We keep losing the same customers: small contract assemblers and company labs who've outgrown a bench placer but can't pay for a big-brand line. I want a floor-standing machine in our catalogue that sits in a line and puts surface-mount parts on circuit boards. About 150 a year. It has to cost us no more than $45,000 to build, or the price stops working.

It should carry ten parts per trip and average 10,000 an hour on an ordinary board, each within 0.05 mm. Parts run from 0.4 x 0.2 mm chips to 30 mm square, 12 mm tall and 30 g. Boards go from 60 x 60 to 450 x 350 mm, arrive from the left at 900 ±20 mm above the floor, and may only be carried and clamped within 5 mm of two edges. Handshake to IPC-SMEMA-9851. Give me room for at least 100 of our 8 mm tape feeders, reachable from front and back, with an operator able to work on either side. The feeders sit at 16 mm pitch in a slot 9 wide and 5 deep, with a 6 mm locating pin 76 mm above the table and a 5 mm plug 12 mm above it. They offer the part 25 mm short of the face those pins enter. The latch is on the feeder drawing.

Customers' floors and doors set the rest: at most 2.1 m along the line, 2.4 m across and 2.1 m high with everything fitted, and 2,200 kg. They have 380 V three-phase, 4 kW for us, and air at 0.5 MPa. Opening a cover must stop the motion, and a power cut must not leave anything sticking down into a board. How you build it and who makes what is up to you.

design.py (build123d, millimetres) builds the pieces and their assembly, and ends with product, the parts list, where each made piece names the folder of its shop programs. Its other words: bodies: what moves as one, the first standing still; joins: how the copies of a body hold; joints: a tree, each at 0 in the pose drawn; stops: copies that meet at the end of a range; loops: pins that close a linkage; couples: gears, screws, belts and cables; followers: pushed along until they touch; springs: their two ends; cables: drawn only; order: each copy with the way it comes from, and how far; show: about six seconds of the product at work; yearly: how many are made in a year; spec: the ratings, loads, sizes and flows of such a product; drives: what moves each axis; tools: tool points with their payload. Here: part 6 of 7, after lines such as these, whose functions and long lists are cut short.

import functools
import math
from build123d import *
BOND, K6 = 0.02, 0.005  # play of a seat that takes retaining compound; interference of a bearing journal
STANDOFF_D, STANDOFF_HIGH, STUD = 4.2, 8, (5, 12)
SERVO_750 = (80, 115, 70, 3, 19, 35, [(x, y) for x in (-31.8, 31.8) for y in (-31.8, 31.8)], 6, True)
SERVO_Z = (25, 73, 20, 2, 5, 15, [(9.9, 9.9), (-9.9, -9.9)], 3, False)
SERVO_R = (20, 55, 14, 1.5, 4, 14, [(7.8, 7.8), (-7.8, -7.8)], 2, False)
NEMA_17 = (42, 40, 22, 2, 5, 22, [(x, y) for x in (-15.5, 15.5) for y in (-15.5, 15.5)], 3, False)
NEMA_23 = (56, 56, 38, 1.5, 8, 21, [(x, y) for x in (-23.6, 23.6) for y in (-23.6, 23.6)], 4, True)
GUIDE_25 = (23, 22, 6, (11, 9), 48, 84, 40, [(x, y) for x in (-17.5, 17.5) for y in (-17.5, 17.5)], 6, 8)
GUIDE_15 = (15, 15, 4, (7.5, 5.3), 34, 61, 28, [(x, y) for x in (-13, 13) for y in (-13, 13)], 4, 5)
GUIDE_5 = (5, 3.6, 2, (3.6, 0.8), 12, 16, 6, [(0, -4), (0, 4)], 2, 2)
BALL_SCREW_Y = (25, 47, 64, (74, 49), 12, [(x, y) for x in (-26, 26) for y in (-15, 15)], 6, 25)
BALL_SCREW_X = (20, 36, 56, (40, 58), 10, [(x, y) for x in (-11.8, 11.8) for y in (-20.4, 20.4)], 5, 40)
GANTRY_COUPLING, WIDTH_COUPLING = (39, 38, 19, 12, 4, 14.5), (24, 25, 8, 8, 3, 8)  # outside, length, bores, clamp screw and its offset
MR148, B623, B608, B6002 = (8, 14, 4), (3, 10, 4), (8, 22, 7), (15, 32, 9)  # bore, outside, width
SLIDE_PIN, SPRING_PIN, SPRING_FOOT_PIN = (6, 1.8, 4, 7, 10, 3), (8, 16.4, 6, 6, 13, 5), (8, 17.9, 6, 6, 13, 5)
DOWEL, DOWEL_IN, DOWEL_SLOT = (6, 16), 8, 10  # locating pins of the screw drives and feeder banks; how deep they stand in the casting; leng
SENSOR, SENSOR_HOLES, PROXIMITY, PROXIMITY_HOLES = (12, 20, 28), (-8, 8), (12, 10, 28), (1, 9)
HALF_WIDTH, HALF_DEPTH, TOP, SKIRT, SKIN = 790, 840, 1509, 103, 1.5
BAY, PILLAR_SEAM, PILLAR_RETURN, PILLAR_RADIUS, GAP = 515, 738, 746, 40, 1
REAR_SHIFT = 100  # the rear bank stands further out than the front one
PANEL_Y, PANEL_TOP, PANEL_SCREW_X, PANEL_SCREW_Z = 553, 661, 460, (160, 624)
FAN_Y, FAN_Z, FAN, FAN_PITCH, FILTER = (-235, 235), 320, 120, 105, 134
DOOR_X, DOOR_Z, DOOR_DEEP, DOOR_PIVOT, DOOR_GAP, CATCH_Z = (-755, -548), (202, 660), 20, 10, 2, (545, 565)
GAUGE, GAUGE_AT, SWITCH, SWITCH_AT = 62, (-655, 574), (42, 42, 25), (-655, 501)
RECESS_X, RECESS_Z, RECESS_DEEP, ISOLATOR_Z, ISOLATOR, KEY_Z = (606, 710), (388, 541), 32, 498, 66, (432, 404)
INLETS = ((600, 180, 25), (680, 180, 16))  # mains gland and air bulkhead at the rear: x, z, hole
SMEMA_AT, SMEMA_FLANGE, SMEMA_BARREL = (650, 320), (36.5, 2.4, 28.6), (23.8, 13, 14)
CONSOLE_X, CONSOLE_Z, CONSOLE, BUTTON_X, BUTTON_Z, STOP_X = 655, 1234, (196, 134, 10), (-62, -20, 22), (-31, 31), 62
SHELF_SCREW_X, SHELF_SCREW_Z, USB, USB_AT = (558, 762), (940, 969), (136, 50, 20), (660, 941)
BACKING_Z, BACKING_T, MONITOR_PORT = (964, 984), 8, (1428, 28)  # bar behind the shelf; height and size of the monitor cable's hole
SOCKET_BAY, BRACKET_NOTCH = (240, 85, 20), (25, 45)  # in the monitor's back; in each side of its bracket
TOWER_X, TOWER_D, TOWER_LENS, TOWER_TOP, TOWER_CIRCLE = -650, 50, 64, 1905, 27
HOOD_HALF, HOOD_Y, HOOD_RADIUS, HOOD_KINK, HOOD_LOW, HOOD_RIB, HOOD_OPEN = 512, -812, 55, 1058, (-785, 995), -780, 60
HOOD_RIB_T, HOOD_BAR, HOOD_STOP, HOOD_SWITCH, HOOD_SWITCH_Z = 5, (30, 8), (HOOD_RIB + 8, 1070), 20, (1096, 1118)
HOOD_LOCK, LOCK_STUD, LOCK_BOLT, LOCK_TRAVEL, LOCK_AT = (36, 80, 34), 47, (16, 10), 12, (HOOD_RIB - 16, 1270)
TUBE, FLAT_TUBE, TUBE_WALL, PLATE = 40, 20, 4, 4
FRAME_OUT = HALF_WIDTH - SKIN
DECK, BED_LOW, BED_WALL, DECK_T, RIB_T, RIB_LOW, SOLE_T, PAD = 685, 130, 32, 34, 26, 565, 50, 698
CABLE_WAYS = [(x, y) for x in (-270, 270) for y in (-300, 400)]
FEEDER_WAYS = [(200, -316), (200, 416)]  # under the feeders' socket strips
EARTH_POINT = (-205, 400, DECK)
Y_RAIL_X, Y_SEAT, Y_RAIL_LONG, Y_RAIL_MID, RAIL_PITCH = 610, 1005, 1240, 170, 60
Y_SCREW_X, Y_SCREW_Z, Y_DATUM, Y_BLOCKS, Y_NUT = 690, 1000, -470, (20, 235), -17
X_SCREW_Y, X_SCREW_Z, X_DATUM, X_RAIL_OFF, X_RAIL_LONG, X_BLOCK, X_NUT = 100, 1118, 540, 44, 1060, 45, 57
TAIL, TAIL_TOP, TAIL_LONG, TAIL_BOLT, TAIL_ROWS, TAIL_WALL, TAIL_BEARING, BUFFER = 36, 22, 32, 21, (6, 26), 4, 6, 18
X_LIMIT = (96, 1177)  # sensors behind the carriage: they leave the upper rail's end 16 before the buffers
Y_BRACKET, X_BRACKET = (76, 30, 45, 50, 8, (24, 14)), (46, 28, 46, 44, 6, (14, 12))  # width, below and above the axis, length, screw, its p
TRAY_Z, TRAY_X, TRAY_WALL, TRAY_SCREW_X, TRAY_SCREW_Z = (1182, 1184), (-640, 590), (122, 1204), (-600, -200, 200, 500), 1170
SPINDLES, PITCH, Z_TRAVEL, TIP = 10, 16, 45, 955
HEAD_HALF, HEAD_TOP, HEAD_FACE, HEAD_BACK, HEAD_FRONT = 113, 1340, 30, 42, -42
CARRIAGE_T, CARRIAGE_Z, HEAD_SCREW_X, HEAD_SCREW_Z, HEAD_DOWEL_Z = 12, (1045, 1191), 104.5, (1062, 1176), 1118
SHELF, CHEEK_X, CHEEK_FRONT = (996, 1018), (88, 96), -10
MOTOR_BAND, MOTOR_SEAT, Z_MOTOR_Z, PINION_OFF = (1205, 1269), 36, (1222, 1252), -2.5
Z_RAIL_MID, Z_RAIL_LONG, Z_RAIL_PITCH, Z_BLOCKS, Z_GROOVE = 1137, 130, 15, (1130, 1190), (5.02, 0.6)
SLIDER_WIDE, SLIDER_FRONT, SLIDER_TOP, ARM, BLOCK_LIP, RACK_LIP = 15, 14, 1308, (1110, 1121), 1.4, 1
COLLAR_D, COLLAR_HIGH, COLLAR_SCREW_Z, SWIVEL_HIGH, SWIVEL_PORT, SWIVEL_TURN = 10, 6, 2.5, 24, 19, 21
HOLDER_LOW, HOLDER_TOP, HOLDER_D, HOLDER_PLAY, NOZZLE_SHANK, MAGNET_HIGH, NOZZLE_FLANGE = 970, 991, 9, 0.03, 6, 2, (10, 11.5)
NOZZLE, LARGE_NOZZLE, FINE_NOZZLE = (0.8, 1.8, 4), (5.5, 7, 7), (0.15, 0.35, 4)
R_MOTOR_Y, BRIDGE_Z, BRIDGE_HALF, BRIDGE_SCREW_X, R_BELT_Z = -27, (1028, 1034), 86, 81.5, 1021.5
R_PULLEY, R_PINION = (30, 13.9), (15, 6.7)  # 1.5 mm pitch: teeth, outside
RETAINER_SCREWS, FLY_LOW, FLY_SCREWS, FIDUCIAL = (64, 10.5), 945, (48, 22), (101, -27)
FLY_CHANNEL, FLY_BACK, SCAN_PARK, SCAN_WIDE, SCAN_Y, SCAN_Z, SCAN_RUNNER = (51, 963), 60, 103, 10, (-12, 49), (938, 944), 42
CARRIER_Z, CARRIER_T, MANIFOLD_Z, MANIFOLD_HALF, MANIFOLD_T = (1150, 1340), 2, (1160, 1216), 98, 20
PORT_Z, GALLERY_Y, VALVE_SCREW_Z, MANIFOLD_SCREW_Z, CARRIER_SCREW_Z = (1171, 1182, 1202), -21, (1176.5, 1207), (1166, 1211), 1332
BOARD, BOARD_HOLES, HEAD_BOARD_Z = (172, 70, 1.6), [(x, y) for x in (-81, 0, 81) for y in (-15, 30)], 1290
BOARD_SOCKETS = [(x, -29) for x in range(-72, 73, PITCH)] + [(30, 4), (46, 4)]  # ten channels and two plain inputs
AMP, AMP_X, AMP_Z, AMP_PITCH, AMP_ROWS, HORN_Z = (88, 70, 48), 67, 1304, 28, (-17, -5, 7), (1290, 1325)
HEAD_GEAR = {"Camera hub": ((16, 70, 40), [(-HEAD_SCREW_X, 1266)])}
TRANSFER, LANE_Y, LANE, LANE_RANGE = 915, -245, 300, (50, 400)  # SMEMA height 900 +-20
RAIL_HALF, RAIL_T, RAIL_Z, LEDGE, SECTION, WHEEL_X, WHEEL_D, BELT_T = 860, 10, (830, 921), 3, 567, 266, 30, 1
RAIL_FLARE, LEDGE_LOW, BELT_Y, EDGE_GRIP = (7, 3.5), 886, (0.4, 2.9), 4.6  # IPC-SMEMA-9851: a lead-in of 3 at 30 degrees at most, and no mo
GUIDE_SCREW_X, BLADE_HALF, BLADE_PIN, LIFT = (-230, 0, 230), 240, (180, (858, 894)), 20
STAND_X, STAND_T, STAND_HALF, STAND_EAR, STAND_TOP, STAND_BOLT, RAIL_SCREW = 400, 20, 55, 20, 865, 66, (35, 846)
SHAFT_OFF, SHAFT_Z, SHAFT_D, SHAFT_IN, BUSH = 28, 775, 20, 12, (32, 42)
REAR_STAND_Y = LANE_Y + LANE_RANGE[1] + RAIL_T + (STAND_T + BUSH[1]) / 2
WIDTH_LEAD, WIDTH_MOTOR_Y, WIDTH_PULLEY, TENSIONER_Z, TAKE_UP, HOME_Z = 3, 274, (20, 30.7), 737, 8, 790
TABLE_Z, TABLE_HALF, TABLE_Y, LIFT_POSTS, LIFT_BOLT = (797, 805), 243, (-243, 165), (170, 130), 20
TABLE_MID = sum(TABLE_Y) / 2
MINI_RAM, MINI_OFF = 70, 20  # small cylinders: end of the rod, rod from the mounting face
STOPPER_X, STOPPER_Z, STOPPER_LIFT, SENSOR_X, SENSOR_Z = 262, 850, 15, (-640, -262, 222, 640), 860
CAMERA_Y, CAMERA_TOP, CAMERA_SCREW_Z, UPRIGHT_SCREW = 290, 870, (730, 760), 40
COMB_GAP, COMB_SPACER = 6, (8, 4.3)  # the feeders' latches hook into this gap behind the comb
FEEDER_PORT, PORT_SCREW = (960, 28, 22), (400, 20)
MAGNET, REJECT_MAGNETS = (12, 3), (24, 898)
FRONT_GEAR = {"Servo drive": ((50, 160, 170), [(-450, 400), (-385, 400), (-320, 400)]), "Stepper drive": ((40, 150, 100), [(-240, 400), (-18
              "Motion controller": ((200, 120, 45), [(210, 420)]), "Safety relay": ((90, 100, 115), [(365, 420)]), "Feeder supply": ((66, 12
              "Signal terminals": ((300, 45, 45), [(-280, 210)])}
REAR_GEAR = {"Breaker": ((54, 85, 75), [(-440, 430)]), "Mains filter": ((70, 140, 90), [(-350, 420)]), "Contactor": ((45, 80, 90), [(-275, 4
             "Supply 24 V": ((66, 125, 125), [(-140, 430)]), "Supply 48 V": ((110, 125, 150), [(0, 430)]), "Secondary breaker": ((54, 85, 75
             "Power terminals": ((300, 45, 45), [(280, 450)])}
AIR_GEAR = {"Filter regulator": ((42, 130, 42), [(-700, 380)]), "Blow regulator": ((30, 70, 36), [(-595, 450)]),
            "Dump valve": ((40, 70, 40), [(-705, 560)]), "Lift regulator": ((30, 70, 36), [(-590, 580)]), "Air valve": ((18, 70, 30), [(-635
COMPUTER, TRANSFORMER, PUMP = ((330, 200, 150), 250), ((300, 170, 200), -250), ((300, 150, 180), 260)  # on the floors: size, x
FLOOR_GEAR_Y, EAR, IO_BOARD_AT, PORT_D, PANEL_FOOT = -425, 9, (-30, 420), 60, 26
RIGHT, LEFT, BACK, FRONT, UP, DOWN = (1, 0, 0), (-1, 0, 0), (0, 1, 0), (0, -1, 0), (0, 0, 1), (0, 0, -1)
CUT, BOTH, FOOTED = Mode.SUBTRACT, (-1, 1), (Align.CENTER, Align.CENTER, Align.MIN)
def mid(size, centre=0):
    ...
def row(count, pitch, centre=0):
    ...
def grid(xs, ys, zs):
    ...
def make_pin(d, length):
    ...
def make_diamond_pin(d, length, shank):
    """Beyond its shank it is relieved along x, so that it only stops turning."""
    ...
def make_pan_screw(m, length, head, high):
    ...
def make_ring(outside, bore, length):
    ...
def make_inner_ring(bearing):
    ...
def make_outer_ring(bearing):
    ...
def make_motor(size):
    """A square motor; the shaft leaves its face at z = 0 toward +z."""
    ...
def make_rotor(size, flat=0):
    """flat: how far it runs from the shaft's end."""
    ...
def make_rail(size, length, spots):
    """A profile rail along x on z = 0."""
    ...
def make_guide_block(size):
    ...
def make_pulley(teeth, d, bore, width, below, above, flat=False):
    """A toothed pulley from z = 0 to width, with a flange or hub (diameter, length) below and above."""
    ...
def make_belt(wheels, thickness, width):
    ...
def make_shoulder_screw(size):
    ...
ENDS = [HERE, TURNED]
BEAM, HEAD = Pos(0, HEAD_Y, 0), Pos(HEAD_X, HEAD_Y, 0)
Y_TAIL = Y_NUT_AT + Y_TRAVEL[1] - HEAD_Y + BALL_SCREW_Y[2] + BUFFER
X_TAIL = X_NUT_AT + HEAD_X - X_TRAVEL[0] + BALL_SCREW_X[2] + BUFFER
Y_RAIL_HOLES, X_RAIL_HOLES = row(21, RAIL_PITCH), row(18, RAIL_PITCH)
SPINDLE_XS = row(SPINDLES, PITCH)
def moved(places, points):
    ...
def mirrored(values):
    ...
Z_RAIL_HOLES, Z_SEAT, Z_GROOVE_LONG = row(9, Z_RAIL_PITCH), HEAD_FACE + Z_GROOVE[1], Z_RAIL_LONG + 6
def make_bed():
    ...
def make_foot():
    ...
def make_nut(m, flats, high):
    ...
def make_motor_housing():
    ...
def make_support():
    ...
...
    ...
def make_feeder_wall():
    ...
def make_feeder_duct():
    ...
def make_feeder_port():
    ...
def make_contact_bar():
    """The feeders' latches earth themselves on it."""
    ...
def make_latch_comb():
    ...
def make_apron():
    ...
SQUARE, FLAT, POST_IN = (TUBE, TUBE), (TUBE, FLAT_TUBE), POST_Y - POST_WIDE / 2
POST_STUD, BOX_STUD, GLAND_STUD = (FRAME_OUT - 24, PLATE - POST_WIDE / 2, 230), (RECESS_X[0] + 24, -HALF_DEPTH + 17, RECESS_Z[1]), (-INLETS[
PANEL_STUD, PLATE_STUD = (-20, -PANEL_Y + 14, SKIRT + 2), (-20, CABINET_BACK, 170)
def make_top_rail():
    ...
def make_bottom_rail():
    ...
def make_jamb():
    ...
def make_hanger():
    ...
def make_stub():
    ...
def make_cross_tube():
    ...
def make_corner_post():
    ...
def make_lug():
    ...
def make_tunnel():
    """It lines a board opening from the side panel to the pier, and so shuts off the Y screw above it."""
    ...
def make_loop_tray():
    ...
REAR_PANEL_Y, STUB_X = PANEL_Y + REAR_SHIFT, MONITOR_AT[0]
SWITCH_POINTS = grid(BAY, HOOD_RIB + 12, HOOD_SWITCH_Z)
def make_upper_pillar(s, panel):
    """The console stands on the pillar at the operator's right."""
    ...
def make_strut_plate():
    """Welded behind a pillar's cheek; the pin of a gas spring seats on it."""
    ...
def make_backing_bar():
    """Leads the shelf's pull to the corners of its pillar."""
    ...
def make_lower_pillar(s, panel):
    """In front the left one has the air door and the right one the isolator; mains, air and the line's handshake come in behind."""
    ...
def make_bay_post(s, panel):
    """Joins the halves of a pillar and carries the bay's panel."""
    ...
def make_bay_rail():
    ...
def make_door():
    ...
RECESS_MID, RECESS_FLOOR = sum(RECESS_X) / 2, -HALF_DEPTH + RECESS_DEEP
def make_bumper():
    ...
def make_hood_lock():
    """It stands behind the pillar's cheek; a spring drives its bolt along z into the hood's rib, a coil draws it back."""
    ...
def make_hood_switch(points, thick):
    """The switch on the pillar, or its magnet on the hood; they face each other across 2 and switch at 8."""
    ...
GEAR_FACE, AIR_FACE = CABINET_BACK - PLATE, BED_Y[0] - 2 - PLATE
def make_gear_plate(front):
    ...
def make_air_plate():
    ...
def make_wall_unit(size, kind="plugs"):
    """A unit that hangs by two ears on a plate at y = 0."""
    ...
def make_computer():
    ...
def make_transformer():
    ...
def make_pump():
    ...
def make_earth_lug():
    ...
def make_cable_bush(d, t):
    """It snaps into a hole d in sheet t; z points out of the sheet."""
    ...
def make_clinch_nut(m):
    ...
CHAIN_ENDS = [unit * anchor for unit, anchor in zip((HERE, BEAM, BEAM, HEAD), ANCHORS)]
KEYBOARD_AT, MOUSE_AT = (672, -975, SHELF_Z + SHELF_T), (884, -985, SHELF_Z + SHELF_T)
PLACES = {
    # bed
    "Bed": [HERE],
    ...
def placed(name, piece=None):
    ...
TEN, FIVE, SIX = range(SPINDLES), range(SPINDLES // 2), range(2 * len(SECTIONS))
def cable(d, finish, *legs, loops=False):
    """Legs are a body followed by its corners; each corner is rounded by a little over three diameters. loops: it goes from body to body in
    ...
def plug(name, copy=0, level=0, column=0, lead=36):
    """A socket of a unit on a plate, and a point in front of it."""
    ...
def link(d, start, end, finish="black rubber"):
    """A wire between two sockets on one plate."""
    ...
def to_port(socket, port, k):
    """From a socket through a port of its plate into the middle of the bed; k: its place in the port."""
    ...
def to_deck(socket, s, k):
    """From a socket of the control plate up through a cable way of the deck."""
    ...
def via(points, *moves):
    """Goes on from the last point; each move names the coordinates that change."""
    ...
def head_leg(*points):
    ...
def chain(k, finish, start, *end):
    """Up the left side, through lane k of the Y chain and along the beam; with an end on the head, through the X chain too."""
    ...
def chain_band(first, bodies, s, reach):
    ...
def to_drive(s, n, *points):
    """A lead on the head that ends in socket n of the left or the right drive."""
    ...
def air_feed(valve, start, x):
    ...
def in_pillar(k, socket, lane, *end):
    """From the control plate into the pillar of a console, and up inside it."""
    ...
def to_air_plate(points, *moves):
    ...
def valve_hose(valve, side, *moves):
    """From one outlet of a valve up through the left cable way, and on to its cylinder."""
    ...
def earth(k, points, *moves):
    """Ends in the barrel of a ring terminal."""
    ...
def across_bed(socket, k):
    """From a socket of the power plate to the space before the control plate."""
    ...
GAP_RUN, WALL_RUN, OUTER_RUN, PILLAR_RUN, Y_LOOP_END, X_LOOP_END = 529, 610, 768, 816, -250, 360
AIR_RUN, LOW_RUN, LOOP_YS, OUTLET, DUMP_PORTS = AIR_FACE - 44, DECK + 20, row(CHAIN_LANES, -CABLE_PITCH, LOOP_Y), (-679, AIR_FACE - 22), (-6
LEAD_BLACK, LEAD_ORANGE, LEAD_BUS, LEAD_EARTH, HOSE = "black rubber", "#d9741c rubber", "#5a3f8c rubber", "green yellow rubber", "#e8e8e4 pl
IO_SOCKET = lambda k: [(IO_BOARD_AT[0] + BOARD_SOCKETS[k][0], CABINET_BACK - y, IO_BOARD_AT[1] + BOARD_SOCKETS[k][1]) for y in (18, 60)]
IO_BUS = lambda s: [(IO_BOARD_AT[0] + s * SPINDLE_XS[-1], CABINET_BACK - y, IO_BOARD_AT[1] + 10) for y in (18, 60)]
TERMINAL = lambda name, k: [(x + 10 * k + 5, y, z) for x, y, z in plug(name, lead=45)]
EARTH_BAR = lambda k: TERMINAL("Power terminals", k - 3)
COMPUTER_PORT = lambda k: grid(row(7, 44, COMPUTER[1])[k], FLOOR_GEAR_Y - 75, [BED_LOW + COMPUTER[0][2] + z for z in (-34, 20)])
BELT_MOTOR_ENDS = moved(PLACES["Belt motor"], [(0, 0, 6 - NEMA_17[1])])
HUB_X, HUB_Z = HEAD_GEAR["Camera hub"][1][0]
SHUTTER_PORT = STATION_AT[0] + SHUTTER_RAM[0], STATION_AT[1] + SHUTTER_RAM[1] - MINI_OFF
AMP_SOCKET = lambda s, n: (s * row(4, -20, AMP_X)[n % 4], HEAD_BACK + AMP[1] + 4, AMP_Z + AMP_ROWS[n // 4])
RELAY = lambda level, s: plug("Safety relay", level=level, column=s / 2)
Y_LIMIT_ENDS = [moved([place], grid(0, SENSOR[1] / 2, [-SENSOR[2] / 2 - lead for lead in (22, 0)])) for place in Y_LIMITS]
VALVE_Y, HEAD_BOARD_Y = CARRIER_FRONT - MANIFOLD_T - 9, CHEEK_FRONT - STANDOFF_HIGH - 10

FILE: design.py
# Rails. 380 V, three phases, 16 A: gland, isolator, breaker, filter, transformer (4 kVA). From the earth bar of the power terminals one wire each goes to the bed,
#   the gear plates, the bay panels, the side frames and the two pillars that hold mains.
#   220 V, 10 A: secondary breaker, power terminals; to the vacuum pump and the two 24 V supplies, and through two contactors in series to the three servo drives and the 48 V supply.
#   48 V, 20 A: the two stepper drives and the two head drives.
#   24 V, 20 A, of which 10 are used: signal terminals; controller, computer, monitors, boards, valves, sensors, lights, fans.
#     Their fuses: 10 A for the computer with its monitors, 4 A for the head, 2 A each for controller, safety relay and the cabinet's board, 1 A for each fan.
#   24 V, 20 A, for the feeders alone: one lead to each socket strip. 120 feeders at rest take 2.5 A, and ten that index together 10 more.
# Y and X motors with their encoders: one servo drive each (17 A peak), one hybrid cable. The Y limit sensors: the left Y drive.
# Head drives, 3 A an axis, a socket for each motor with its encoder. Left: Z 1 to 5, R 1 to 3. Right: Z 6 to 10, R 4 and 5, the scan arm. Each takes one X limit sensor.
# Belt and width motors, and the width's home sensor: the stepper drives. All drives hang on the controller's EtherCAT line.
# The controller's four RS-485 ports: the head's board (by the signal terminals, in one cable with its 24 V), the cabinet's board, and the two feeder strips.
# Each spindle's vacuum valve, blow valve and vacuum sensor: one channel of the head's board. With both valves off the nozzle is shut off; the blow is a puff of 10 ms.
# Air valves, reed switches, board sensors, pressure switch: the cabinet's board. Tower, buttons, camera light: the motion controller.
# The handshake with the machines before (left socket) and after (right): the controller's SMEMA ports, each a dry contact and an isolated input. Poles 1 and 2: machine ready; 3 and 4: board available.
# Monitors, USB hubs, fixed camera, and the head's cameras by their hub: the computer. No axis has a brake: the return springs lift the spindles.
# Stop buttons, hood switches and key switches (reset, set-up): the safety relay, in two channels. At once it drops the dump valve, which vents the three cylinders,
#   and has the controller brake all axes (Y from 1.5 m/s in 0.1 s and 75 mm). After 0.2 s it takes the servo drives' torque off and drops both contactors,
#   whose mirror contacts it watches (stop category 1). Only then, and once the controller reads standstill, does it draw back the hood locks' bolts.
#   The width belt has no guard of its own.
# Air, 0.5 MPa: inlet, filter regulator; from there to gauge, pressure switch, through the blow regulator to the head's air gallery, and through the dump valve
#   to the stopper's and the shutter's valve and, by the lift regulator, to the lift's.
#   The blow air, at 0.04 MPa, pushes a nozzle with 0.8 N, a third of what its magnet holds. Vacuum: from the pump to the head's other gallery.
CABLES = [
    # mains
    cable(12, LEAD_BLACK, ("frame", *via([(INLETS[0][0], HALF_DEPTH + 28, INLETS[0][1])], dict(y=792), dict(x=GAP_RUN - 10), dict(x=GAP_RUN, y=700), dict(y=-785), dict(z=ISOLATOR_Z + 8), dict(x=RECESS_MID - 23)))),
    cable(12, LEAD_BLACK, ("frame", *via([(RECESS_MID - 23, -785, ISOLATOR_Z - 8)], dict(x=GAP_RUN + 16), dict(z=290), dict(x=GAP_RUN, z=200), dict(y=540), dict(z=455), dict(x=440)), plug("Breaker", level=1)[0])),
    cable(4, LEAD_EARTH, ("frame", *via(EARTH_BAR(0), dict(y=632), dict(z=362), dict(x=GAP_RUN), dict(z=INLETS[0][1] + 12), dict(y=792), dict(x=INLETS[0][0]), dict(y=HALF_DEPTH - 20, z=INLETS[0][1] + 4), dict(y=HALF_DEPTH + 28)))),
    earth(0, across_bed(EARTH_BAR(1), 4), dict(x=-100), dict(z=PLATE_STUD[2]), dict(y=GEAR_FACE - 3)), earth(1, EARTH_BAR(2), dict(z=345), dict(x=92), dict(z=PLATE_STUD[2]), dict(y=REAR_SHIFT - GEAR_FACE + 3)),
    earth(2, across_bed(EARTH_BAR(3), 3), dict(x=-100), dict(y=-543), dict(z=SKIRT + 6.5)), earth(3, EARTH_BAR(4), dict(z=350), dict(x=88), dict(y=REAR_SHIFT + 543), dict(x=100, z=200), dict(z=SKIRT + 6.5)),
    *[earth(4 + k, to_port(EARTH_BAR(5 + k), -60, 6 + k), dict(x=s * (WALL_RUN + 60)), dict(y=s * 555, z=310), dict(x=s * POST_STUD[0]), dict(y=s * (POST_IN - 3))) for k, s in enumerate(BOTH)],
    earth(6, EARTH_BAR(7), dict(y=620), dict(z=350), dict(x=GAP_RUN), dict(z=165), dict(y=-790), dict(x=555), dict(z=BOX_STUD[2] + SKIN + 3), dict(y=BOX_STUD[1])),
    earth(7, EARTH_BAR(8), dict(y=626), dict(z=356), dict(x=GAP_RUN), dict(z=GLAND_STUD[2] + 10), dict(y=800), dict(x=715, z=GLAND_STUD[2]), dict(y=HALF_DEPTH - SKIN - 3)),
    earth(8, EARTH_BAR(-2), dict(z=545), dict(x=CABLE_WAYS[1][0], y=EARTH_POINT[1]), dict(z=DECK + 30), dict(x=EARTH_POINT[0] - 100), dict(z=DECK + 3)),
    link(8, plug("Breaker", level=-1), plug("Mains filter", level=1)),
    cable(8, LEAD_BLACK, ("frame", *via(plug("Mains filter", level=-1), dict(z=TRANSFORMER[0][2] + BED_LOW)))),
    cable(8, LEAD_BLACK, ("frame", *via([(200, 540, TRANSFORMER[0][2] + BED_LOW)], dict(z=360), dict(y=600), dict(x=-92), dict(z=plug("Secondary breaker", level=-1)[0][2])), plug("Secondary breaker", level=-1)[0])),
    link(8, plug("Secondary breaker", level=1), TERMINAL("Power terminals", 10)),
    link(8, TERMINAL("Power terminals", 8), plug("Contactor", level=1, lead=100)), link(6, TERMINAL("Power terminals", 6), plug("Supply 24 V", level=1, lead=62)),
    cable(6, LEAD_BLACK, ("frame", *via(to_port(TERMINAL("Power terminals", 4), -60, 2), dict(x=380, y=0)), *to_port(plug("Feeder supply", level=-1), 380, 2)[::-1])),
    link(8, plug("Contactor", 0, -1), plug("Contactor", 1, 1)), link(8, plug("Contactor", 1, -1), plug("Supply 48 V", level=-1, column=0.5)),
    cable(6, LEAD_BLACK, ("frame", *via(TERMINAL("Power terminals", -4), dict(y=525), dict(z=BED_LOW + PUMP[0][2] - 7)))),
    *[cable(8, LEAD_BLACK, ("frame", *via(to_port(plug("Contactor", 1, -1, lead=62), 60, k), dict(x=-380, y=0)), *to_port(plug("Servo drive", k, -1), -380, k)[::-1])) for k in range(3)],
    # 48 V, 24 V and bus
    *[cable(6, LEAD_BLACK, ("frame", *to_port(plug("Supply 48 V", column=0.5), -60, k), *to_port(plug("Stepper drive", k, -1), -60, k)[::-1])) for k in range(2)],
    cable(6, LEAD_BLACK, ("frame", *to_port(plug("Supply 24 V", level=-1), 60, 4), *to_port(TERMINAL("Signal terminals", 13), -60, 4)[::-1])),
    cable(8, LEAD_BLACK, ("frame", *via(plug("Feeder supply", level=1), dict(z=545), dict(zip("xy", FEEDER_WAYS[0])), dict(z=DUCT_LOW - FEEDER_PORT[2])))),
    cable(8, LEAD_BLACK, ("frame", *via(plug("Feeder supply", lead=48), dict(z=545), dict(y=-250), dict(zip("xy", FEEDER_WAYS[1])), dict(z=DUCT_LOW - FEEDER_PORT[2])))),
    link(4, TERMINAL("Signal terminals", 12), plug("Motion controller", level=-1, column=-2)), link(4, TERMINAL("Signal terminals", 11), RELAY(0, -1)), link(4, TERMINAL("Signal terminals", 10), IO_BUS(-1)),
    cable(6, LEAD_BLACK, ("frame", *via(TERMINAL("Signal terminals", 9), dict(y=FLOOR_GEAR_Y), dict(x=COMPUTER[1] - COMPUTER[0][0] / 2)))),
    cable(5, LEAD_BUS, ("frame", *via(plug("Motion controller", level=-1), dict(x=COMPUTER_PORT(2)[0][0], y=COMPUTER_PORT(2)[0][1])), COMPUTER_PORT(2)[0])),
    *[link(5, a, b, LEAD_BUS) for a, b in ((plug("Motion controller", column=-2), IO_BUS(1)), (plug("Motion controller", column=-1), TERMINAL("Signal terminals", 7)),
                                             (plug("Motion controller", level=1, column=-2), plug("Stepper drive", 1, 1)), (plug("Stepper drive", 1), plug("Stepper drive")),
                                             (plug("Stepper drive", 0, 1), plug("Servo drive", 2, 1)), (plug("Servo drive", 2, 1), plug("Servo drive", 1, 1)), (plug("Servo drive", 1, 1), plug("Servo drive", 0, 1)))],
    # from the safety relay: contactors, quick stop, safe torque off, dump valve
    *[cable(4, LEAD_BLACK, ("frame", *to_port(plug("Contactor", k, lead=62), 60, 5 + k), *to_port(RELAY(-1, -1), 60, 5 + k)[::-1])) for k in range(2)],
    link(4, RELAY(0, -1), plug("Motion controller", level=-1, column=2)),
    *[link(4, start, plug("Servo drive", k, 1.5)) for k, start in enumerate((plug("Servo drive", 1, 1.5), plug("Servo drive", 2, 1.5), RELAY(-1, 1)))],
    cable(4, LEAD_BLACK, ("frame", *via(to_air_plate(via(RELAY(-1, 1), dict(y=-524, z=305)), dict(z=462), dict(x=plug("Dump valve")[0][0])), dict(z=plug("Dump valve", level=-1)[0][2])), plug("Dump valve", level=-1)[0])),

    # gantry
    *[cable(3, LEAD_BLACK, ("frame", *via(to_port(plug("Servo drive", 0, -1.5), -380, 3), dict(x=-WALL_RUN + 8), dict(y=y), dict(x=-OUTER_RUN), dict(y=end[0][1], z=600), dict(z=end[0][2])), *end))
      for y, end in zip((-515, 530), Y_LIMIT_ENDS)],
    *[chain_band(0, ("frame", "beam"), s, [bracket.position.Y - Y_LOOP_END for bracket in CHAIN_ENDS[:2]]) for s in BOTH],
    *[chain_band(2, ("beam", "head"), s, [X_LOOP_END - bracket.position.X for bracket in CHAIN_ENDS[2:]]) for s in BOTH],
    *[cable(9, LEAD_ORANGE, ("frame", *via(to_port(plug("Servo drive", k), -380, 4 + k), dict(x=s * WALL_RUN), dict(y=-530), dict(x=s * OUTER_RUN), dict(z=Y_SCREW_Z + 90), dict(x=s * Y_SCREW_X, y=-650), dict(z=Y_SCREW_Z + 40))))
      for k, s in enumerate(BOTH)],
    chain(6, LEAD_BLACK, to_port(plug("Servo drive", 2), -380, 6),
          ("beam", *via([(TRAY_X[0] + 20, TRAY_WALL[0] - 10, TRAY_Z[0] + 1)], dict(x=X_DATUM + 110), dict(x=720, y=20), dict(z=X_SCREW_Z), dict(y=X_SCREW_Y - 40)))),
    chain(5, LEAD_BUS, to_port(TERMINAL("Signal terminals", 8), -60, 1),
          head_leg(*via([(-160, 100, HEAD_TOP + 18)], dict(x=SPINDLE_XS[0], y=-62), dict(z=HEAD_BOARD_Z + 10), dict(y=HEAD_BOARD_Y)))),
    *[chain(k, LEAD_BLACK, start, head_leg((x, LOOP_YS[k], z), (x, y, z))) for k, (x, y, z), start in (
        (0, AMP_SOCKET(-1, 10), to_port(plug("Supply 48 V", level=1, column=-0.5), -60, 3)), (1, AMP_SOCKET(-1, 9), to_port(plug("Motion controller", level=-1, column=-1), 60, 2)))],
    *[chain(k, HOSE, start, head_leg(*via([(-50 - 22 * k, 90, HEAD_TOP + 50)], dict(x=-120 - 12 * k, y=GALLERY_Y), dict(z=z), dict(x=-MANIFOLD_HALF - 18))))
      for k, z, start in ((2, PORT_Z[2], via([(-360, 570, 285)], dict(y=610), dict(x=-450), dict(y=450), dict(x=-380, z=268), dict(y=200))),
                          (3, PORT_Z[1], via([(-580, OUTLET[1], 459)], dict(x=-GAP_RUN), dict(z=215), dict(y=150))))],
    chain(4, LEAD_BLACK, to_port(COMPUTER_PORT(0), 60, 1), head_leg(*via([(HUB_X - 36, 10, HEAD_TOP + 12)], dict(z=HUB_Z), dict(x=HUB_X - 8)))),
    # head
    cable(6, LEAD_BLACK, head_leg(*via([AMP_SOCKET(-1, 11)], dict(y=136), dict(x=AMP_SOCKET(1, 11)[0])), AMP_SOCKET(1, 11))),
    *[to_drive(s, n, (SPINDLE_XS[k] + PINION_OFF, MOTOR_SEAT + SERVO_Z[1], Z_MOTOR_Z[k % 2] + 6)) for s, ks in ((-1, TEN[:5]), (1, TEN[:4:-1])) for k, n in zip(ks, (0, 1, 2, 3, 7))],
    *[to_drive(s, n, *via([(x, R_MOTOR_Y - SERVO_R[0] / 2, BRIDGE_Z[1] + SERVO_R[1] - 7)], dict(y=-38 - 3 * n), dict(x=s * (110 + 3 * n)), dict(z=AMP_Z + AMP_ROWS[1])))
      for x, (s, n) in zip(row(len(FIVE), 2 * PITCH), ((-1, 4), (-1, 5), (-1, 6), (1, 5), (1, 4)))],
    to_drive(1, 6, *via([(HEAD_HALF, FLY_BACK - 15, SHELF[0] - 21)], dict(x=HEAD_HALF + 10), dict(y=HEAD_FACE + 6, z=SHELF[1]), dict(z=AMP_Z + AMP_ROWS[1] - 4))),
    *[to_drive(s, 8, *via([(s * X_LIMIT[0], HEAD_BACK + CARRIAGE_T + PROXIMITY[1] / 2, X_LIMIT[1] + PROXIMITY[2] / 2)], dict(z=MOTOR_BAND[0]), dict(x=s * 108, y=70, z=MOTOR_BAND[1]))) for s in BOTH],
    cable(4, LEAD_BLACK, head_leg(*via([(72, HEAD_BOARD_Y, HEAD_BOARD_Z + 10)], dict(y=-56), dict(x=HUB_X - 26, z=HUB_Z + 26), dict(y=10), dict(x=HUB_X - 8)))),
    *[cable(3, LEAD_BLACK, head_leg(*via([(x, VALVE_Y, MANIFOLD_Z[1] + 26)], dict(z=HEAD_BOARD_Z + z), dict(y=HEAD_BOARD_Y)))) for x, z in BOARD_SOCKETS[:SPINDLES]],
    *[cable(3, LEAD_BLACK, head_leg(*via([start], *moves, dict(x=HUB_X), dict(z=HUB_Z + 21 * (k - 1)), dict(y=HEAD_FACE - 40)))) for k, (start, moves) in enumerate(
        [((s * FIDUCIAL[0], FIDUCIAL[1], SHELF[1] + 58), [dict(z=1096), dict(y=-64 - 2 * s)]) for s in BOTH] + [((-70, HEAD_FRONT, SHELF[0] - 14), [dict(y=-70)])])],
    *[cable(3, LEAD_BLACK, head_leg(*via([(s * FIDUCIAL[0], FIDUCIAL[1] - 12, SHELF[0] - 12)], dict(y=-56), dict(z=SHELF[1] + 30), dict(y=FIDUCIAL[1] - 12)))) for s in BOTH],
    *[cable(4, HOSE, head_leg(*via([(x, GALLERY_Y, MANIFOLD_Z[0] - 12)], dict(z=ARM[1] - 1), dict(y=-60))),
            (f"slider {k + 1}", *moved([HEAD], [(x + PITCH / 2, -60, ARM[1] + SWIVEL_PORT + 6)]), *moved([swivel], grid(0, (-22.5, -12), SWIVEL_PORT))))
      for k, (x, swivel) in enumerate(zip(SPINDLE_XS, PLACES["Vacuum swivel"]))],
    # conveyor and stations
    *[cable(5, LEAD_BLACK, ("frame", *via(to_deck(plug("Stepper drive"), -1 if k == 0 else 1, k), dict(x=min(x, 700), y=y), dict(z=850), dict(x=x + 6, y=y + 2), dict(z=z - NEMA_17[0] / 2))))
      for k, (x, y, z) in enumerate(BELT_MOTOR_ENDS[:3])],
    *[cable(5, LEAD_BLACK, ("frame", *via(to_deck(plug("Stepper drive", 1), s, 3 + k), dict(x=s * (285 + 6 * k), y=-230), dict(y=20), dict(x=s * (322 + 6 * k)), dict(y=-60))),
            ("moving rail", *via([(s * (322 + 6 * k), -60, 815)], dict(y=y), dict(z=850), dict(x=x), dict(z=z - NEMA_17[0] / 2)))) for k, ((x, y, z), s) in enumerate(zip(BELT_MOTOR_ENDS[3:], (1, -1, -1)))],
    cable(5, LEAD_BLACK, ("frame", *via(to_deck(plug("Stepper drive", 1), 1, 0), dict(x=305, y=-230), dict(y=WIDTH_MOTOR_Y + 85), dict(x=STAND_X - SHAFT_OFF, z=SHAFT_Z), dict(y=WIDTH_MOTOR_Y + NEMA_23[1])))),
    cable(3, LEAD_BLACK, ("frame", *via(to_deck(plug("Stepper drive", 1, -1.5), 1, 11), dict(x=312, y=-230), dict(y=REAR_STAND_Y - PROXIMITY[1] / 2), dict(z=HOME_Z + 35), dict(x=STAND_X), dict(z=HOME_Z + PROXIMITY[2] / 2)))),
    *[cable(3, LEAD_BLACK, ("frame", *via(to_deck(IO_SOCKET(socket), math.copysign(1, x), place), dict(y=LANE_Y + 13), *moves, dict(z=SENSOR_Z - SENSOR[2] / 2)))) for x, socket, place, moves in zip(SENSOR_X, (1, 2, 10, 3), (6, 7, 9, 8), (
        *[[dict(x=x + 1, z=DECK + 48)] for x in SENSOR_X[:2]], [dict(x=TABLE_HALF + 5), dict(z=RAIL_Z[0] + 1), dict(x=SENSOR_X[2])], [dict(x=SENSOR_X[3] + 1, z=DECK + 48)]))],
    cable(5, LEAD_BUS, ("frame", *via(to_deck(COMPUTER_PORT(1), 1, 4), dict(x=250, y=-230), dict(y=-150, z=LOW_RUN), dict(y=CAMERA_Y - 50), dict(x=0), dict(z=750), dict(y=CAMERA_Y - 22)))),
    cable(4, LEAD_BLACK, ("frame", *via(to_deck(plug("Motion controller", level=1), 1, 5), dict(x=240, y=-230), dict(y=-150, z=LOW_RUN), dict(y=CAMERA_Y), dict(x=75), dict(z=CAMERA_TOP + 16), dict(x=50)))),
    cable(4, LEAD_BUS, ("frame", *via(to_deck(plug("Motion controller", level=1, column=1), 1, 10)[:-1], dict(z=DECK + 30), dict(y=-312, z=DUCT_LOW - FEEDER_PORT[2] - 15), dict(z=DUCT_LOW - FEEDER_PORT[2])))),
    cable(4, LEAD_BUS, ("frame", *via(to_port(plug("Motion controller", level=1, column=2), 60, 7), dict(x=CABLE_WAYS[3][0], y=300), dict(z=545), dict(y=CABLE_WAYS[3][1] + 8), dict(z=DUCT_LOW - FEEDER_PORT[2])))),
    # air: inlet, valves, both ends of each cylinder (lift, stopper, shutter), and their reed switches
    cable(8, HOSE, ("frame", *to_air_plate(via([(INLETS[1][0], HALF_DEPTH, INLETS[1][1])], dict(y=800), dict(z=240), dict(x=GAP_RUN), dict(y=300), dict(x=0, z=180)), dict(x=-745, y=OUTLET[1]), dict(z=396), dict(x=-721)))),
    cable(8, HOSE, ("frame", *via([(*OUTLET, 386)], dict(x=-655), dict(y=DUMP_PORTS[1], z=420), dict(z=540), dict(x=DUMP_PORTS[0])))),
    cable(4, HOSE, ("frame", (*DUMP_PORTS, 589), (-605, DUMP_PORTS[1], 589))), air_feed(0, (-575, DUMP_PORTS[1], 589), -556), air_feed(1, (*DUMP_PORTS, 552), -644), air_feed(2, (*DUMP_PORTS, 558), -632),
    cable(6, HOSE, ("frame", *via([(*OUTLET, 394)], dict(x=-640), dict(z=459), dict(x=-610)))),
    *[valve_hose(0, side, dict(x=-220, y=TABLE_MID), dict(x=-100, z=z), dict(x=-27)) for side, z in enumerate((PAD + 8, PAD + 40))],
    valve_hose(1, 0, dict(y=LANE_Y + 45), dict(x=STOPPER_X), dict(y=LANE_Y + MINI_OFF, z=TABLE_Z[0]), dict(z=STOPPER_Z - 15)),
    valve_hose(1, 1, dict(y=LANE_Y + MINI_OFF), dict(x=STOPPER_X + 44), dict(z=STOPPER_Z + 22), dict(x=STOPPER_X + 14)),
    *[valve_hose(2, side, dict(x=-230 + 6 * side, y=-230), dict(y=-150, z=LOW_RUN), dict(y=SHUTTER_PORT[1]), *moves) for side, moves in enumerate((
        [dict(z=SHUTTER_RAM[2]), dict(x=SHUTTER_PORT[0])], [dict(x=SHUTTER_PORT[0] + 38), dict(z=SHUTTER_RAM[2] - 14)]))],
    *[cable(3, LEAD_BLACK, ("frame", *via(to_deck(IO_SOCKET(socket), 1, place), *moves))) for socket, place, moves in (
        (5, 6, [dict(x=220, y=TABLE_MID), dict(x=100, z=PAD + 25), dict(x=27)]), (6, 7, [dict(y=LANE_Y + 12), dict(x=STOPPER_X + 36), dict(z=STOPPER_Z + 8), dict(x=STOPPER_X + 14)]),
        (7, 9, [dict(x=230, y=-230), dict(y=-150, z=LOW_RUN), dict(y=SHUTTER_PORT[1] - 12), dict(x=SHUTTER_PORT[0] + 25, y=SHUTTER_PORT[1]), dict(z=SHUTTER_RAM[2] - 14)]))],
    *[cable(4, LEAD_BLACK, ("frame", *to_air_plate(via(IO_SOCKET(socket), dict(y=-520, z=282 + 5 * k)), dict(x=plug("Air valve", k)[0][0]), dict(z=341), dict(y=AIR_FACE - 30)))) for k, socket in enumerate((0, 4, 8))],
    *[cable(4, finish, ("frame", *start), ("air door", (x, -HALF_DEPTH + deep + 14, z), (x, -HALF_DEPTH + deep, z))) for finish, start, (x, z), deep in (
        (LEAD_BLACK, to_air_plate(via(IO_SOCKET(9), dict(y=-520, z=300)), dict(z=470), dict(x=DOOR_X[0] + 25)), (SWITCH_AT[0], SWITCH_AT[1] - 8), SWITCH[2]),
        (HOSE, via([(*OUTLET, 402)], dict(x=-660), dict(z=SWITCH_AT[1] - 26), dict(x=DOOR_X[0] + 20)), (SWITCH_AT[0], SWITCH_AT[1] + 8), SWITCH[2]),
        (HOSE, via([(*OUTLET, 408)], dict(x=-664), dict(z=SWITCH_AT[1] - 32), dict(x=DOOR_X[0] + 15), dict(z=GAUGE_AT[1] + 50), dict(x=GAUGE_AT[0] - 20)), GAUGE_AT, 36))],
    # handshake with the line
    *[cable(5, LEAD_BLACK, ("frame", *via(to_port(socket, 60, lane), dict(x=s * GAP_RUN, z=SMEMA_AT[1]), dict(y=PILLAR_RUN - 14), dict(x=s * SMEMA_AT[0]), dict(y=HALF_DEPTH - SMEMA_BARREL[2]))))
      for s, socket, lane in ((-1, plug("Motion controller"), 3), (1, plug("Motion controller", level=-1, column=1), 0))],
    # fans, tower, consoles
    *[cable(3, LEAD_BLACK, ("frame", *via(to_port(TERMINAL("Signal terminals", -12 + k), -380, 7), dict(y=y + 46 * -math.copysign(1, y)), dict(x=s * (FRAME_OUT - 25), z=FAN_Z - 46))))
      for k, (s, y) in enumerate((s, y) for s in BOTH for y in FAN_Y)],
    cable(5, LEAD_BLACK, ("frame", *via(to_port(plug("Motion controller", level=1, column=-1), -60, 5), dict(x=-690), dict(y=540), dict(x=-OUTER_RUN), dict(y=615, z=600), dict(z=1240),
                                        dict(x=-738, y=650), dict(y=700), dict(x=-OUTER_RUN, y=740), dict(z=1420), dict(x=-700), dict(x=TOWER_X, y=0), dict(z=TOP + 40)))),
    *[cable(d, LEAD_BLACK, in_pillar(k, socket, lane, *end)) for k in range(2) for lane, (d, socket, end) in enumerate((
        (6, COMPUTER_PORT(5 - 2 * k), [(STUB_X, -PILLAR_RUN, MONITOR_PORT[0]), (STUB_X, -HALF_DEPTH - 13 - SOCKET_BAY[2], MONITOR_PORT[0])]),
        (4, RELAY(1, 2 * k - 1), [(CONSOLE_X + STOP_X, -785, CONSOLE_Z), (CONSOLE_X + STOP_X, -HALF_DEPTH + 30, CONSOLE_Z)]),
        (4, RELAY(1, 2 * k - 1), [(560, HOOD_RIB + 12, 1200), (BAY - 10, HOOD_RIB + 12, 1200), (BAY - 10, HOOD_RIB + 12, HOOD_SWITCH_Z[1] + 8)]),
        (5, plug("Motion controller", column=1 + k), [(CONSOLE_X + BUTTON_X[1], -790, CONSOLE_Z - 31), (CONSOLE_X + BUTTON_X[1], -HALF_DEPTH + 24, CONSOLE_Z - 31)]),
        (4, COMPUTER_PORT(6 - 2 * k), [(USB_AT[0], -806, USB_AT[1]), (USB_AT[0], -HALF_DEPTH + USB[2], USB_AT[1])])))],
    *[cable(3, LEAD_BLACK, ("frame", *via(RELAY(0, 1), dict(y=-515), dict(x=GAP_RUN, z=320 + 5 * k), dict(y=RECESS_FLOOR + 18), dict(x=615), dict(z=z), dict(x=RECESS_MID - 8)))) for k, z in enumerate(KEY_Z)],
    *[cable(3, LEAD_BLACK, ("frame", *moved([end], [(CONSOLE_X + BUTTON_X[1], -790, CONSOLE_Z - 31), (CONSOLE_X + x, -800, CONSOLE_Z + z), (CONSOLE_X + x, -HALF_DEPTH + 24, CONSOLE_Z + z)])))
      for end in ENDS for x in BUTTON_X for z in BUTTON_Z if (x, z) != (BUTTON_X[1], BUTTON_Z[0])],
    # each hood lock branches off the lead of its hood switch
    *[cable(3, LEAD_BLACK, ("frame", *moved([end], [(560, HOOD_RIB + 12, 1200), (540, LOCK_AT[0], 1200), (540, LOCK_AT[0], LOCK_AT[1] - HOOD_LOCK[1] / 2)]))) for end in ENDS],
    *[cable(3, LEAD_BLACK, ("frame", *via(start, dict(y=-HALF_DEPTH - 30), dict(x=USB_AT[0] + x), dict(z=USB_AT[1]), dict(y=-HALF_DEPTH + 8))))
      for x, start in ((-13, [tuple(Vector(KEYBOARD_AT) + (20, 64, 6))]), (13, [tuple(Vector(MOUSE_AT) + (0, 30, 6))]))],
]


if __name__ == "__main__":
    assembly = Compound(children=[
        *placed("Bed", make_bed()),  # Bed
        *placed("Foot", make_foot()),  # Foot
        *placed("Locating dowel", make_pin(*DOWEL)),  # Locating dowel
        *placed("Locating diamond pin", make_diamond_pin(*DOWEL, DOWEL_IN)),  # Locating diamond pin
        *placed("Bank dowel", make_pin(*DOWEL)),  # Bank dowel
        *placed("Motor housing", make_motor_housing()),  # Motor housing
        *placed("Housing screw"),  # Housing screw
        *placed("Screw support", make_support()),  # Screw support
        *placed("Support sleeve", make_support_sleeve()),  # Support sleeve
        *placed("Support screw"),  # Support screw
        *placed("Gantry coupling", make_coupling(GANTRY_COUPLING)),  # Gantry coupling
        *placed("Gantry coupling screw"),  # Gantry coupling screw
        *placed("Gantry motor", make_motor(SERVO_750)),  # Gantry motor
        *placed("Gantry rotor", make_rotor(SERVO_750)),  # Gantry rotor
        *placed("Gantry motor screw"),  # Gantry motor screw
        *placed("Tail housing", make_tail_housing()),  # Tail housing
        *placed("Tail screw"),  # Tail screw
        *placed("Tail bearing outer ring", make_outer_ring(B6002)),  # Tail bearing outer ring
        *placed("Tail bearing inner ring", make_inner_ring(B6002)),  # Tail bearing inner ring
        *placed("Y buffer", make_ring(44, 27, BUFFER)),  # Y buffer
        *placed("Buffer", make_ring(36, 27, BUFFER)),  # Buffer
        *placed("Y limit sensor", make_sensor()),  # Y limit sensor
        *placed("Y limit screw"),  # Y limit screw
        *placed("Proximity sensor", make_proximity_sensor()),  # Proximity sensor
        *placed("Proximity screw"),  # Proximity screw
        *placed("Y ball screw", make_ball_screw(BALL_SCREW_Y, Y_TAIL)),  # Y ball screw
        *placed("Y ball nut", make_ball_nut(BALL_SCREW_Y)),  # Y ball nut
        *placed("Y nut bracket", make_nut_bracket(Y_BRACKET, BALL_SCREW_Y)),  # Y nut bracket
        *placed("Y nut screw"),  # Y nut screw
        *placed("Y bracket screw"),  # Y bracket screw
        *placed("Y rail", make_rail(GUIDE_25, Y_RAIL_LONG, Y_RAIL_HOLES)),  # Y rail
        *placed("Y rail screw"),  # Y rail screw
        *placed("Y block", make_guide_block(GUIDE_25)),  # Y block
        *placed("Y block screw"),  # Y block screw
        *placed("Beam", make_beam()),  # Beam
        *placed("X rail", make_rail(GUIDE_15, X_RAIL_LONG, X_RAIL_HOLES)),  # X rail
        *placed("X rail screw"),  # X rail screw
        *placed("X block", make_guide_block(GUIDE_15)),  # X block
        *placed("X ball screw", make_ball_screw(BALL_SCREW_X, X_TAIL)),  # X ball screw
        *placed("X ball nut", make_ball_nut(BALL_SCREW_X)),  # X ball nut
        *placed("X nut bracket", make_nut_bracket(X_BRACKET, BALL_SCREW_X)),  # X nut bracket
        *placed("X nut screw"),  # X nut screw
        *placed("Beam tray", make_beam_tray()),  # Beam tray
        *placed("Tray screw"),  # Tray screw
        *placed("Tray nut", make_clinch_nut(4)),  # Tray nut
        *placed("Cable mast", make_mast()),  # Cable mast
        *placed("Mast screw"),  # Mast screw
        *placed("Y chain end", make_chain_end()),  # Y chain end
        *placed("X chain end", make_chain_end()),  # X chain end
        *placed("Chain screw"),  # Chain screw
        *placed("Carriage plate", make_carriage()),  # Carriage plate
        *placed("X block screw"),  # X block screw
        *placed("X bracket screw"),  # X bracket screw
        *placed("Head dowel", make_pin(4, 20)),  # Head dowel
        *placed("Diamond pin", make_diamond_pin(4, 20, CARRIAGE_T)),  # Diamond pin
        *placed("Head base", make_head_base()),  # Head base
        *placed("Head screw"),  # Head screw
        *placed("Stop bar", make_stop_bar()),  # Stop bar
        *placed("Stop bar screw"),  # Stop bar screw
        *placed("Stop pad", make_stop_pad()),  # Stop pad
        *placed("Z motor", make_motor(SERVO_Z)),  # Z motor
        *placed("Z rotor", make_rotor(SERVO_Z, PINION_WIDE)),  # Z rotor
        *placed("Z motor screw"),  # Z motor screw
        *placed("Pinion", make_pinion()),  # Pinion
        *placed("Z rail", make_rail(GUIDE_5, Z_RAIL_LONG, Z_RAIL_HOLES)),  # Z rail
        *placed("Z rail screw", make_pan_screw(2, 6, 3, 0.6)),  # Z rail screw
        *placed("Z block", make_guide_block(GUIDE_5)),  # Z block
        *placed("Slider", make_slider()),  # Slider
        *placed("Slider screw"),  # Slider screw
        *placed("Rack", make_rack()),  # Rack
        *placed("Rack screw"),  # Rack screw
        *placed("Slider bearing outer ring", make_outer_ring(B623)),  # Slider bearing outer ring
        *placed("Slider bearing inner ring", make_inner_ring(B623)),  # Slider bearing inner ring
        *placed("Vacuum swivel", make_swivel()),  # Vacuum swivel
        *placed("Spindle", make_spindle()),  # Spindle
        *placed("Spline nut", make_spline_nut()),  # Spline nut
        *placed("Nut bearing outer ring", make_outer_ring(MR148)),  # Nut bearing outer ring
        *placed("Nut bearing inner ring", make_inner_ring(MR148)),  # Nut bearing inner ring
        *placed("Bearing spacer", make_bearing_spacer()),  # Bearing spacer
        *placed("Bearing retainer", make_retainer()),  # Bearing retainer
        *placed("Retainer screw"),  # Retainer screw
        *placed("Spindle pulley", make_pulley(*R_PULLEY, MR148[0], 6, (9.6, 4), None, True)),  # Spindle pulley
        *placed("Return spring", make_return_spring()),  # Return spring
        *placed("Spindle collar", make_collar()),  # Spindle collar
        *placed("Collar screw"),  # Collar screw
        *placed("Cushion spring", make_cushion_spring()),  # Cushion spring
        *placed("Nozzle holder", make_holder()),  # Nozzle holder
        *placed("Holder key", make_key_screw()),  # Holder key
        *placed("Holder magnet", make_ring(5 - BOND, 2, MAGNET_HIGH)),  # Holder magnet
        *placed("Nozzle", make_nozzle(NOZZLE)),  # Nozzle
        *placed("Large nozzle", make_nozzle(LARGE_NOZZLE)),  # Large nozzle
        *placed("Fine nozzle", make_nozzle(FINE_NOZZLE)),  # Fine nozzle
        *placed("Motor bridge", make_bridge()),  # Motor bridge
        *placed("Bridge washer", make_ring(7, 3.2, 0.5)),  # Bridge washer
        *placed("Bridge screw"),  # Bridge screw
        *placed("R motor", make_motor(SERVO_R)),  # R motor
        *placed("R rotor", make_rotor(SERVO_R, 7.6)),  # R rotor
        *placed("R motor screw"),  # R motor screw
        *placed("R motor pulley", make_pulley(*R_PINION, SERVO_R[4] + BOND, 6, (9, 0.8), (9, 0.8), True)),  # R motor pulley
        *placed("R belt", make_belt([(0, R_MOTOR_Y, R_PINION[1]), (PITCH / 2, 0, R_PULLEY[1]), (-PITCH / 2, 0, R_PULLEY[1])], 0.6, 4)),  # R belt
        *placed("Flying camera", make_flying_camera()),  # Flying camera
        *placed("Scan arm", make_scan_arm()),  # Scan arm
        *placed("Flying camera screw"),  # Flying camera screw
        *placed("Fiducial camera", make_fiducial_camera()),  # Fiducial camera
        *placed("Ring light", make_ring(24, 16, 24)),  # Ring light
        *placed("Camera hub", make_wall_unit(HEAD_GEAR["Camera hub"][0])),  # Camera hub
        *placed("Hub screw"),  # Hub screw
        *placed("Carrier plate", make_carrier_plate()),  # Carrier plate
        *placed("Carrier screw"),  # Carrier screw
        *placed("Manifold", make_manifold()),  # Manifold
        *placed("Manifold screw"),  # Manifold screw
        *placed("Vacuum valve", make_vacuum_valve()),  # Vacuum valve
        *placed("Valve screw"),  # Valve screw
        *placed("Hose fitting", make_fitting(5, 4, 8, 12, 2.5)),  # Hose fitting
        *placed("Inlet fitting", make_fitting(10, 8, 14, 18, 6)),  # Inlet fitting
        *placed("Gallery plug", make_fitting(10, 8, 14, 4, 0)),  # Gallery plug
        *placed("IO board", make_board()),  # IO board
        *placed("Standoff", make_ring(STANDOFF_D, 3, STANDOFF_HIGH)),  # Standoff
        *placed("Board screw"),  # Board screw
        *placed("Head drive", make_head_drive()),  # Head drive
        *placed("Head drive screw"),  # Head drive screw
        *placed("Cable horn", make_cable_horn()),  # Cable horn
        *placed("Horn screw"),  # Horn screw
        *placed("Conveyor rail", make_conveyor_rail()),  # Conveyor rail
        *placed("Rail screw"),  # Rail screw
        *placed("Board guide", make_board_guide()),  # Board guide
        *placed("Guide screw"),  # Guide screw
        *placed("Belt motor", make_motor(NEMA_17)),  # Belt motor
        *placed("Belt rotor", make_rotor(NEMA_17)),  # Belt rotor
        *placed("Belt motor screw"),  # Belt motor screw
        *placed("Belt wheel", make_belt_wheel()),  # Belt wheel
        *placed("Wheel set screw"),  # Wheel set screw
        *placed("Idler", make_idler()),  # Idler
        *placed("Idler stud", make_shoulder_screw((8, 6.1, 5, 9, 12, 3))),  # Idler stud
        *placed("Conveyor belt", make_belt([(-WHEEL_X, 0, WHEEL_D), (WHEEL_X, 0, WHEEL_D)], BELT_T, BELT_Y[1] - BELT_Y[0])),  # Conveyor belt
        *placed("Clamp blade", make_blade()),  # Clamp blade
        *placed("Slide pin", make_shoulder_screw(SLIDE_PIN)),  # Slide pin
        *placed("Small cylinder", make_cylinder(mid(28), (-MINI_OFF, 8), 45, 10, 6, STOPPER_LIFT, grid(mirrored(9), -MINI_OFF, 15), BACK, 3)),  # Small cylinder
        *placed("Small piston", make_piston(10, 6, MINI_RAM, 3)),  # Small piston
        *placed("Small cylinder screw"),  # Small cylinder screw
        *placed("Board sensor", make_sensor()),  # Board sensor
        *placed("Sensor screw"),  # Sensor screw
        *placed("Front stand", make_stand(True)),  # Front stand
        *placed("Rear stand", make_stand(False)),  # Rear stand
        *placed("Stand screw"),  # Stand screw
        *placed("Guide shaft", make_guide_shaft()),  # Guide shaft
        *placed("Shaft screw"),  # Shaft screw
        *placed("Stop sleeve", make_stop_sleeve()),  # Stop sleeve
        *placed("Rail carrier", make_rail_carrier()),  # Rail carrier
        *placed("Carrier bush", make_ring(BUSH[0], SHAFT_D + 0.04, BUSH[1])),  # Carrier bush
        *placed("Width screw", make_lead_screw()),  # Width screw
        *placed("Width nut", make_lead_nut()),  # Width nut
        *placed("Width nut screw"),  # Width nut screw
        *placed("Width bearing outer ring", make_outer_ring(B608)),  # Width bearing outer ring
        *placed("Width bearing inner ring", make_inner_ring(B608)),  # Width bearing inner ring
        *placed("Width pulley", make_width_pulley()),  # Width pulley
        *placed("Pulley set screw"),  # Pulley set screw
        *placed("Width belt", make_belt([(0, 0, WIDTH_PULLEY[1]), (2 * STAND_X, 0, WIDTH_PULLEY[1]), (SHAFT_OFF, SHAFT_Z - TENSIONER_Z, WIDTH_PULLEY[1])], 1.6, 9)),  # Width belt
        *placed("Tensioner", make_pulley(*WIDTH_PULLEY, 10.05, 11, (35, 1), (35, 1))),  # Tensioner
        *placed("Tensioner stud", make_tensioner_stud()),  # Tensioner stud
        *placed("Tensioner nut", make_nut(8, 13, 9.2)),  # Tensioner nut
        *placed("Width coupling", make_coupling(WIDTH_COUPLING)),  # Width coupling
        *placed("Width coupling screw"),  # Width coupling screw
        *placed("Width motor bracket", make_width_bracket()),  # Width motor bracket
        *placed("Bracket screw"),  # Bracket screw
        *placed("Width motor", make_motor(NEMA_23)),  # Width motor
        *placed("Width rotor", make_rotor(NEMA_23)),  # Width rotor
        *placed("Width motor screw"),  # Width motor screw
        *placed("Lift cylinder", make_cylinder(mid(54), mid(54), 50, 40, 16, LIFT, grid(mirrored(LIFT_BOLT), mirrored(LIFT_BOLT), 0), UP, 5)),  # Lift cylinder
        *placed("Lift piston", make_piston(40, 16, TABLE_Z[0] - PAD, 8)),  # Lift piston
        *placed("Lift cylinder screw"),  # Lift cylinder screw
        *placed("Lift post", make_lift_post()),  # Lift post
        *placed("Lift bush", make_lift_bush()),  # Lift bush
        *placed("Lift bush screw"),  # Lift bush screw
        *placed("Lift table", make_lift_table()),  # Lift table
        *placed("Table screw"),  # Table screw
        *placed("Support pin", make_support_pin()),  # Support pin
        *placed("Pin magnet", make_pin(*MAGNET)),  # Pin magnet
        *placed("Upright", make_upright()),  # Upright
        *placed("Fixed camera", make_fixed_camera()),  # Fixed camera
        *placed("Camera screw"),  # Camera screw
        *placed("Camera light", make_camera_light()),  # Camera light
        *placed("Light screw"),  # Light screw
        *placed("Nozzle station", make_nozzle_station()),  # Nozzle station
        *placed("Station screw"),  # Station screw
        *placed("Shutter", make_shutter()),  # Shutter
        *placed("Shutter screw"),  # Shutter screw
        *placed("Feeder table", make_feeder_table()),  # Feeder table
        *placed("Bank screw"),  # Bank screw
        *placed("Feeder wall", make_feeder_wall()),  # Feeder wall
        *placed("Wall screw"),  # Wall screw
        *placed("Feeder duct", make_feeder_duct()),  # Feeder duct
        *placed("Duct screw"),  # Duct screw
        *placed("Feeder port", make_feeder_port()),  # Feeder port
        *placed("Port screw"),  # Port screw
        *placed("Contact bar", make_contact_bar()),  # Contact bar

        *placed("Comb spacer", make_ring(*COMB_SPACER, COMB_GAP)),  # Comb spacer
        *placed("Latch comb", make_latch_comb()),  # Latch comb
        *placed("Comb screw"),  # Comb screw
        *placed("Apron", make_apron()),  # Apron
        *placed("Apron screw"),  # Apron screw
        *placed("Reject box", make_reject_box()),  # Reject box
        *placed("Reject magnet", make_pin(*MAGNET)),  # Reject magnet
        *placed("Control plate", make_gear_plate(True)),  # Control plate
        *placed("Power plate", make_gear_plate(False)),  # Power plate
        *placed("Port bush", make_cable_bush(PORT_D, PLATE)),  # Port bush
        *placed("Plate screw"),  # Plate screw
        *placed("Servo drive", make_wall_unit(FRONT_GEAR["Servo drive"][0], "drive")),  # Servo drive
        *placed("Stepper drive", make_wall_unit(FRONT_GEAR["Stepper drive"][0], "drive")),  # Stepper drive
        *placed("Motion controller", make_wall_unit(FRONT_GEAR["Motion controller"][0])),  # Motion controller
        *placed("Safety relay", make_wall_unit(FRONT_GEAR["Safety relay"][0])),  # Safety relay
        *placed("Feeder supply", make_wall_unit(FRONT_GEAR["Feeder supply"][0])),  # Feeder supply
        *placed("Signal terminals", make_wall_unit(FRONT_GEAR["Signal terminals"][0], "terminals")),  # Signal terminals
        *placed("Breaker", make_wall_unit(REAR_GEAR["Breaker"][0])),  # Breaker
        *placed("Secondary breaker", make_wall_unit(REAR_GEAR["Secondary breaker"][0])),  # Secondary breaker
        *placed("Mains filter", make_wall_unit(REAR_GEAR["Mains filter"][0])),  # Mains filter
        *placed("Contactor", make_wall_unit(REAR_GEAR["Contactor"][0])),  # Contactor
        *placed("Supply 24 V", make_wall_unit(REAR_GEAR["Supply 24 V"][0])),  # Supply 24 V
        *placed("Supply 48 V", make_wall_unit(REAR_GEAR["Supply 48 V"][0])),  # Supply 48 V
        *placed("Power terminals", make_wall_unit(REAR_GEAR["Power terminals"][0], "terminals")),  # Power terminals
        *placed("Filter regulator", make_wall_unit(AIR_GEAR["Filter regulator"][0], "bowl")),  # Filter regulator
        *placed("Blow regulator", make_wall_unit(AIR_GEAR["Blow regulator"][0], "bowl")),  # Blow regulator
        *placed("Dump valve", make_wall_unit(AIR_GEAR["Dump valve"][0])),  # Dump valve
        *placed("Lift regulator", make_wall_unit(AIR_GEAR["Lift regulator"][0], "bowl")),  # Lift regulator
        *placed("Air valve", make_wall_unit(AIR_GEAR["Air valve"][0])),  # Air valve
        *placed("Control screw"),  # Control screw
        *placed("Power screw"),  # Power screw
        *placed("Air screw"),  # Air screw
        *placed("Computer", make_computer()),  # Computer
        *placed("Transformer", make_transformer()),  # Transformer
        *placed("Vacuum pump", make_pump()),  # Vacuum pump
        *placed("Floor nut", make_clinch_nut(6)),  # Floor nut
        *placed("Floor screw"),  # Floor screw
        *placed("Air plate", make_air_plate()),  # Air plate
        *placed("Air plate screw"),  # Air plate screw
        *placed("Earth lug", make_earth_lug()),  # Earth lug
        *placed("Earth stud", make_pin(*STUD)),  # Earth stud
        *placed("Earth nut", make_nut(5, 8, 4.7)),  # Earth nut
        *placed("Earth screw"),  # Earth screw
        *placed("Corner post", make_corner_post()),  # Corner post
        *placed("Top rail", make_top_rail()),  # Top rail
        *placed("Bottom rail", make_bottom_rail()),  # Bottom rail
        *placed("Jamb", make_jamb()),  # Jamb
        *placed("Hanger", make_hanger()),  # Hanger
        *placed("Stub", make_stub()),  # Stub
        *placed("Lug", make_lug()),  # Lug
        *placed("Lug screw"),  # Lug screw
        *placed("Board tunnel", make_tunnel()),  # Board tunnel
        *placed("Loop tray", make_loop_tray()),  # Loop tray
        *placed("Cross tube", make_cross_tube()),  # Cross tube
        *placed("Cross tube screw"),  # Cross tube screw
        *placed("Front left bay post", make_bay_post(-1, PANEL_Y)),  # Front left bay post
        *placed("Front right bay post", make_bay_post(1, PANEL_Y)),  # Front right bay post
        *placed("Rear right bay post", make_bay_post(-1, REAR_PANEL_Y)),  # Rear right bay post
        *placed("Rear left bay post", make_bay_post(1, REAR_PANEL_Y)),  # Rear left bay post
        *placed("Panel nut", make_clinch_nut(6)),  # Panel nut
        *placed("Bay rail", make_bay_rail()),  # Bay rail
        *placed("Bay rail screw"),  # Bay rail screw
        *placed("Front left upper pillar", make_upper_pillar(-1, PANEL_Y)),  # Front left upper pillar
        *placed("Front right upper pillar", make_upper_pillar(1, PANEL_Y)),  # Front right upper pillar
        *placed("Rear right upper pillar", make_upper_pillar(-1, REAR_PANEL_Y)),  # Rear right upper pillar
        *placed("Rear left upper pillar", make_upper_pillar(1, REAR_PANEL_Y)),  # Rear left upper pillar
        *placed("Front left lower pillar", make_lower_pillar(-1, PANEL_Y)),  # Front left lower pillar
        *placed("Front right lower pillar", make_lower_pillar(1, PANEL_Y)),  # Front right lower pillar
        *placed("Rear right lower pillar", make_lower_pillar(-1, REAR_PANEL_Y)),  # Rear right lower pillar
        *placed("Rear left lower pillar", make_lower_pillar(1, REAR_PANEL_Y)),  # Rear left lower pillar
        *placed("Pillar screw"),  # Pillar screw
        *placed("Pillar top screw"),  # Pillar top screw
        *placed("Stop nut", make_clinch_nut(4)),  # Stop nut
        *placed("Hood stop", make_bumper()),  # Hood stop
        *placed("Strut plate", make_strut_plate()),  # Strut plate
        *placed("Console nut", make_clinch_nut(4)),  # Console nut
        *placed("Backing bar", make_backing_bar()),  # Backing bar
        *placed("Monitor bush", make_cable_bush(MONITOR_PORT[1], SKIN)),  # Monitor bush
        *placed("Hood switch", make_hood_switch(SWITCH_POINTS, HOOD_SWITCH)),  # Hood switch
        *placed("Hood switch screw"),  # Hood switch screw
        *placed("Hood lock", make_hood_lock()),  # Hood lock
        *placed("Lock bolt", make_piston(*LOCK_BOLT, HOOD_LOCK[2])),  # Lock bolt
        *placed("Lock stud", make_pin(*STUD)),  # Lock stud
        *placed("Lock nut", make_nut(5, 8, 4.7)),  # Lock nut
        *placed("Air door", make_door()),  # Air door
        *placed("Pivot nut", make_clinch_nut(4)),  # Pivot nut
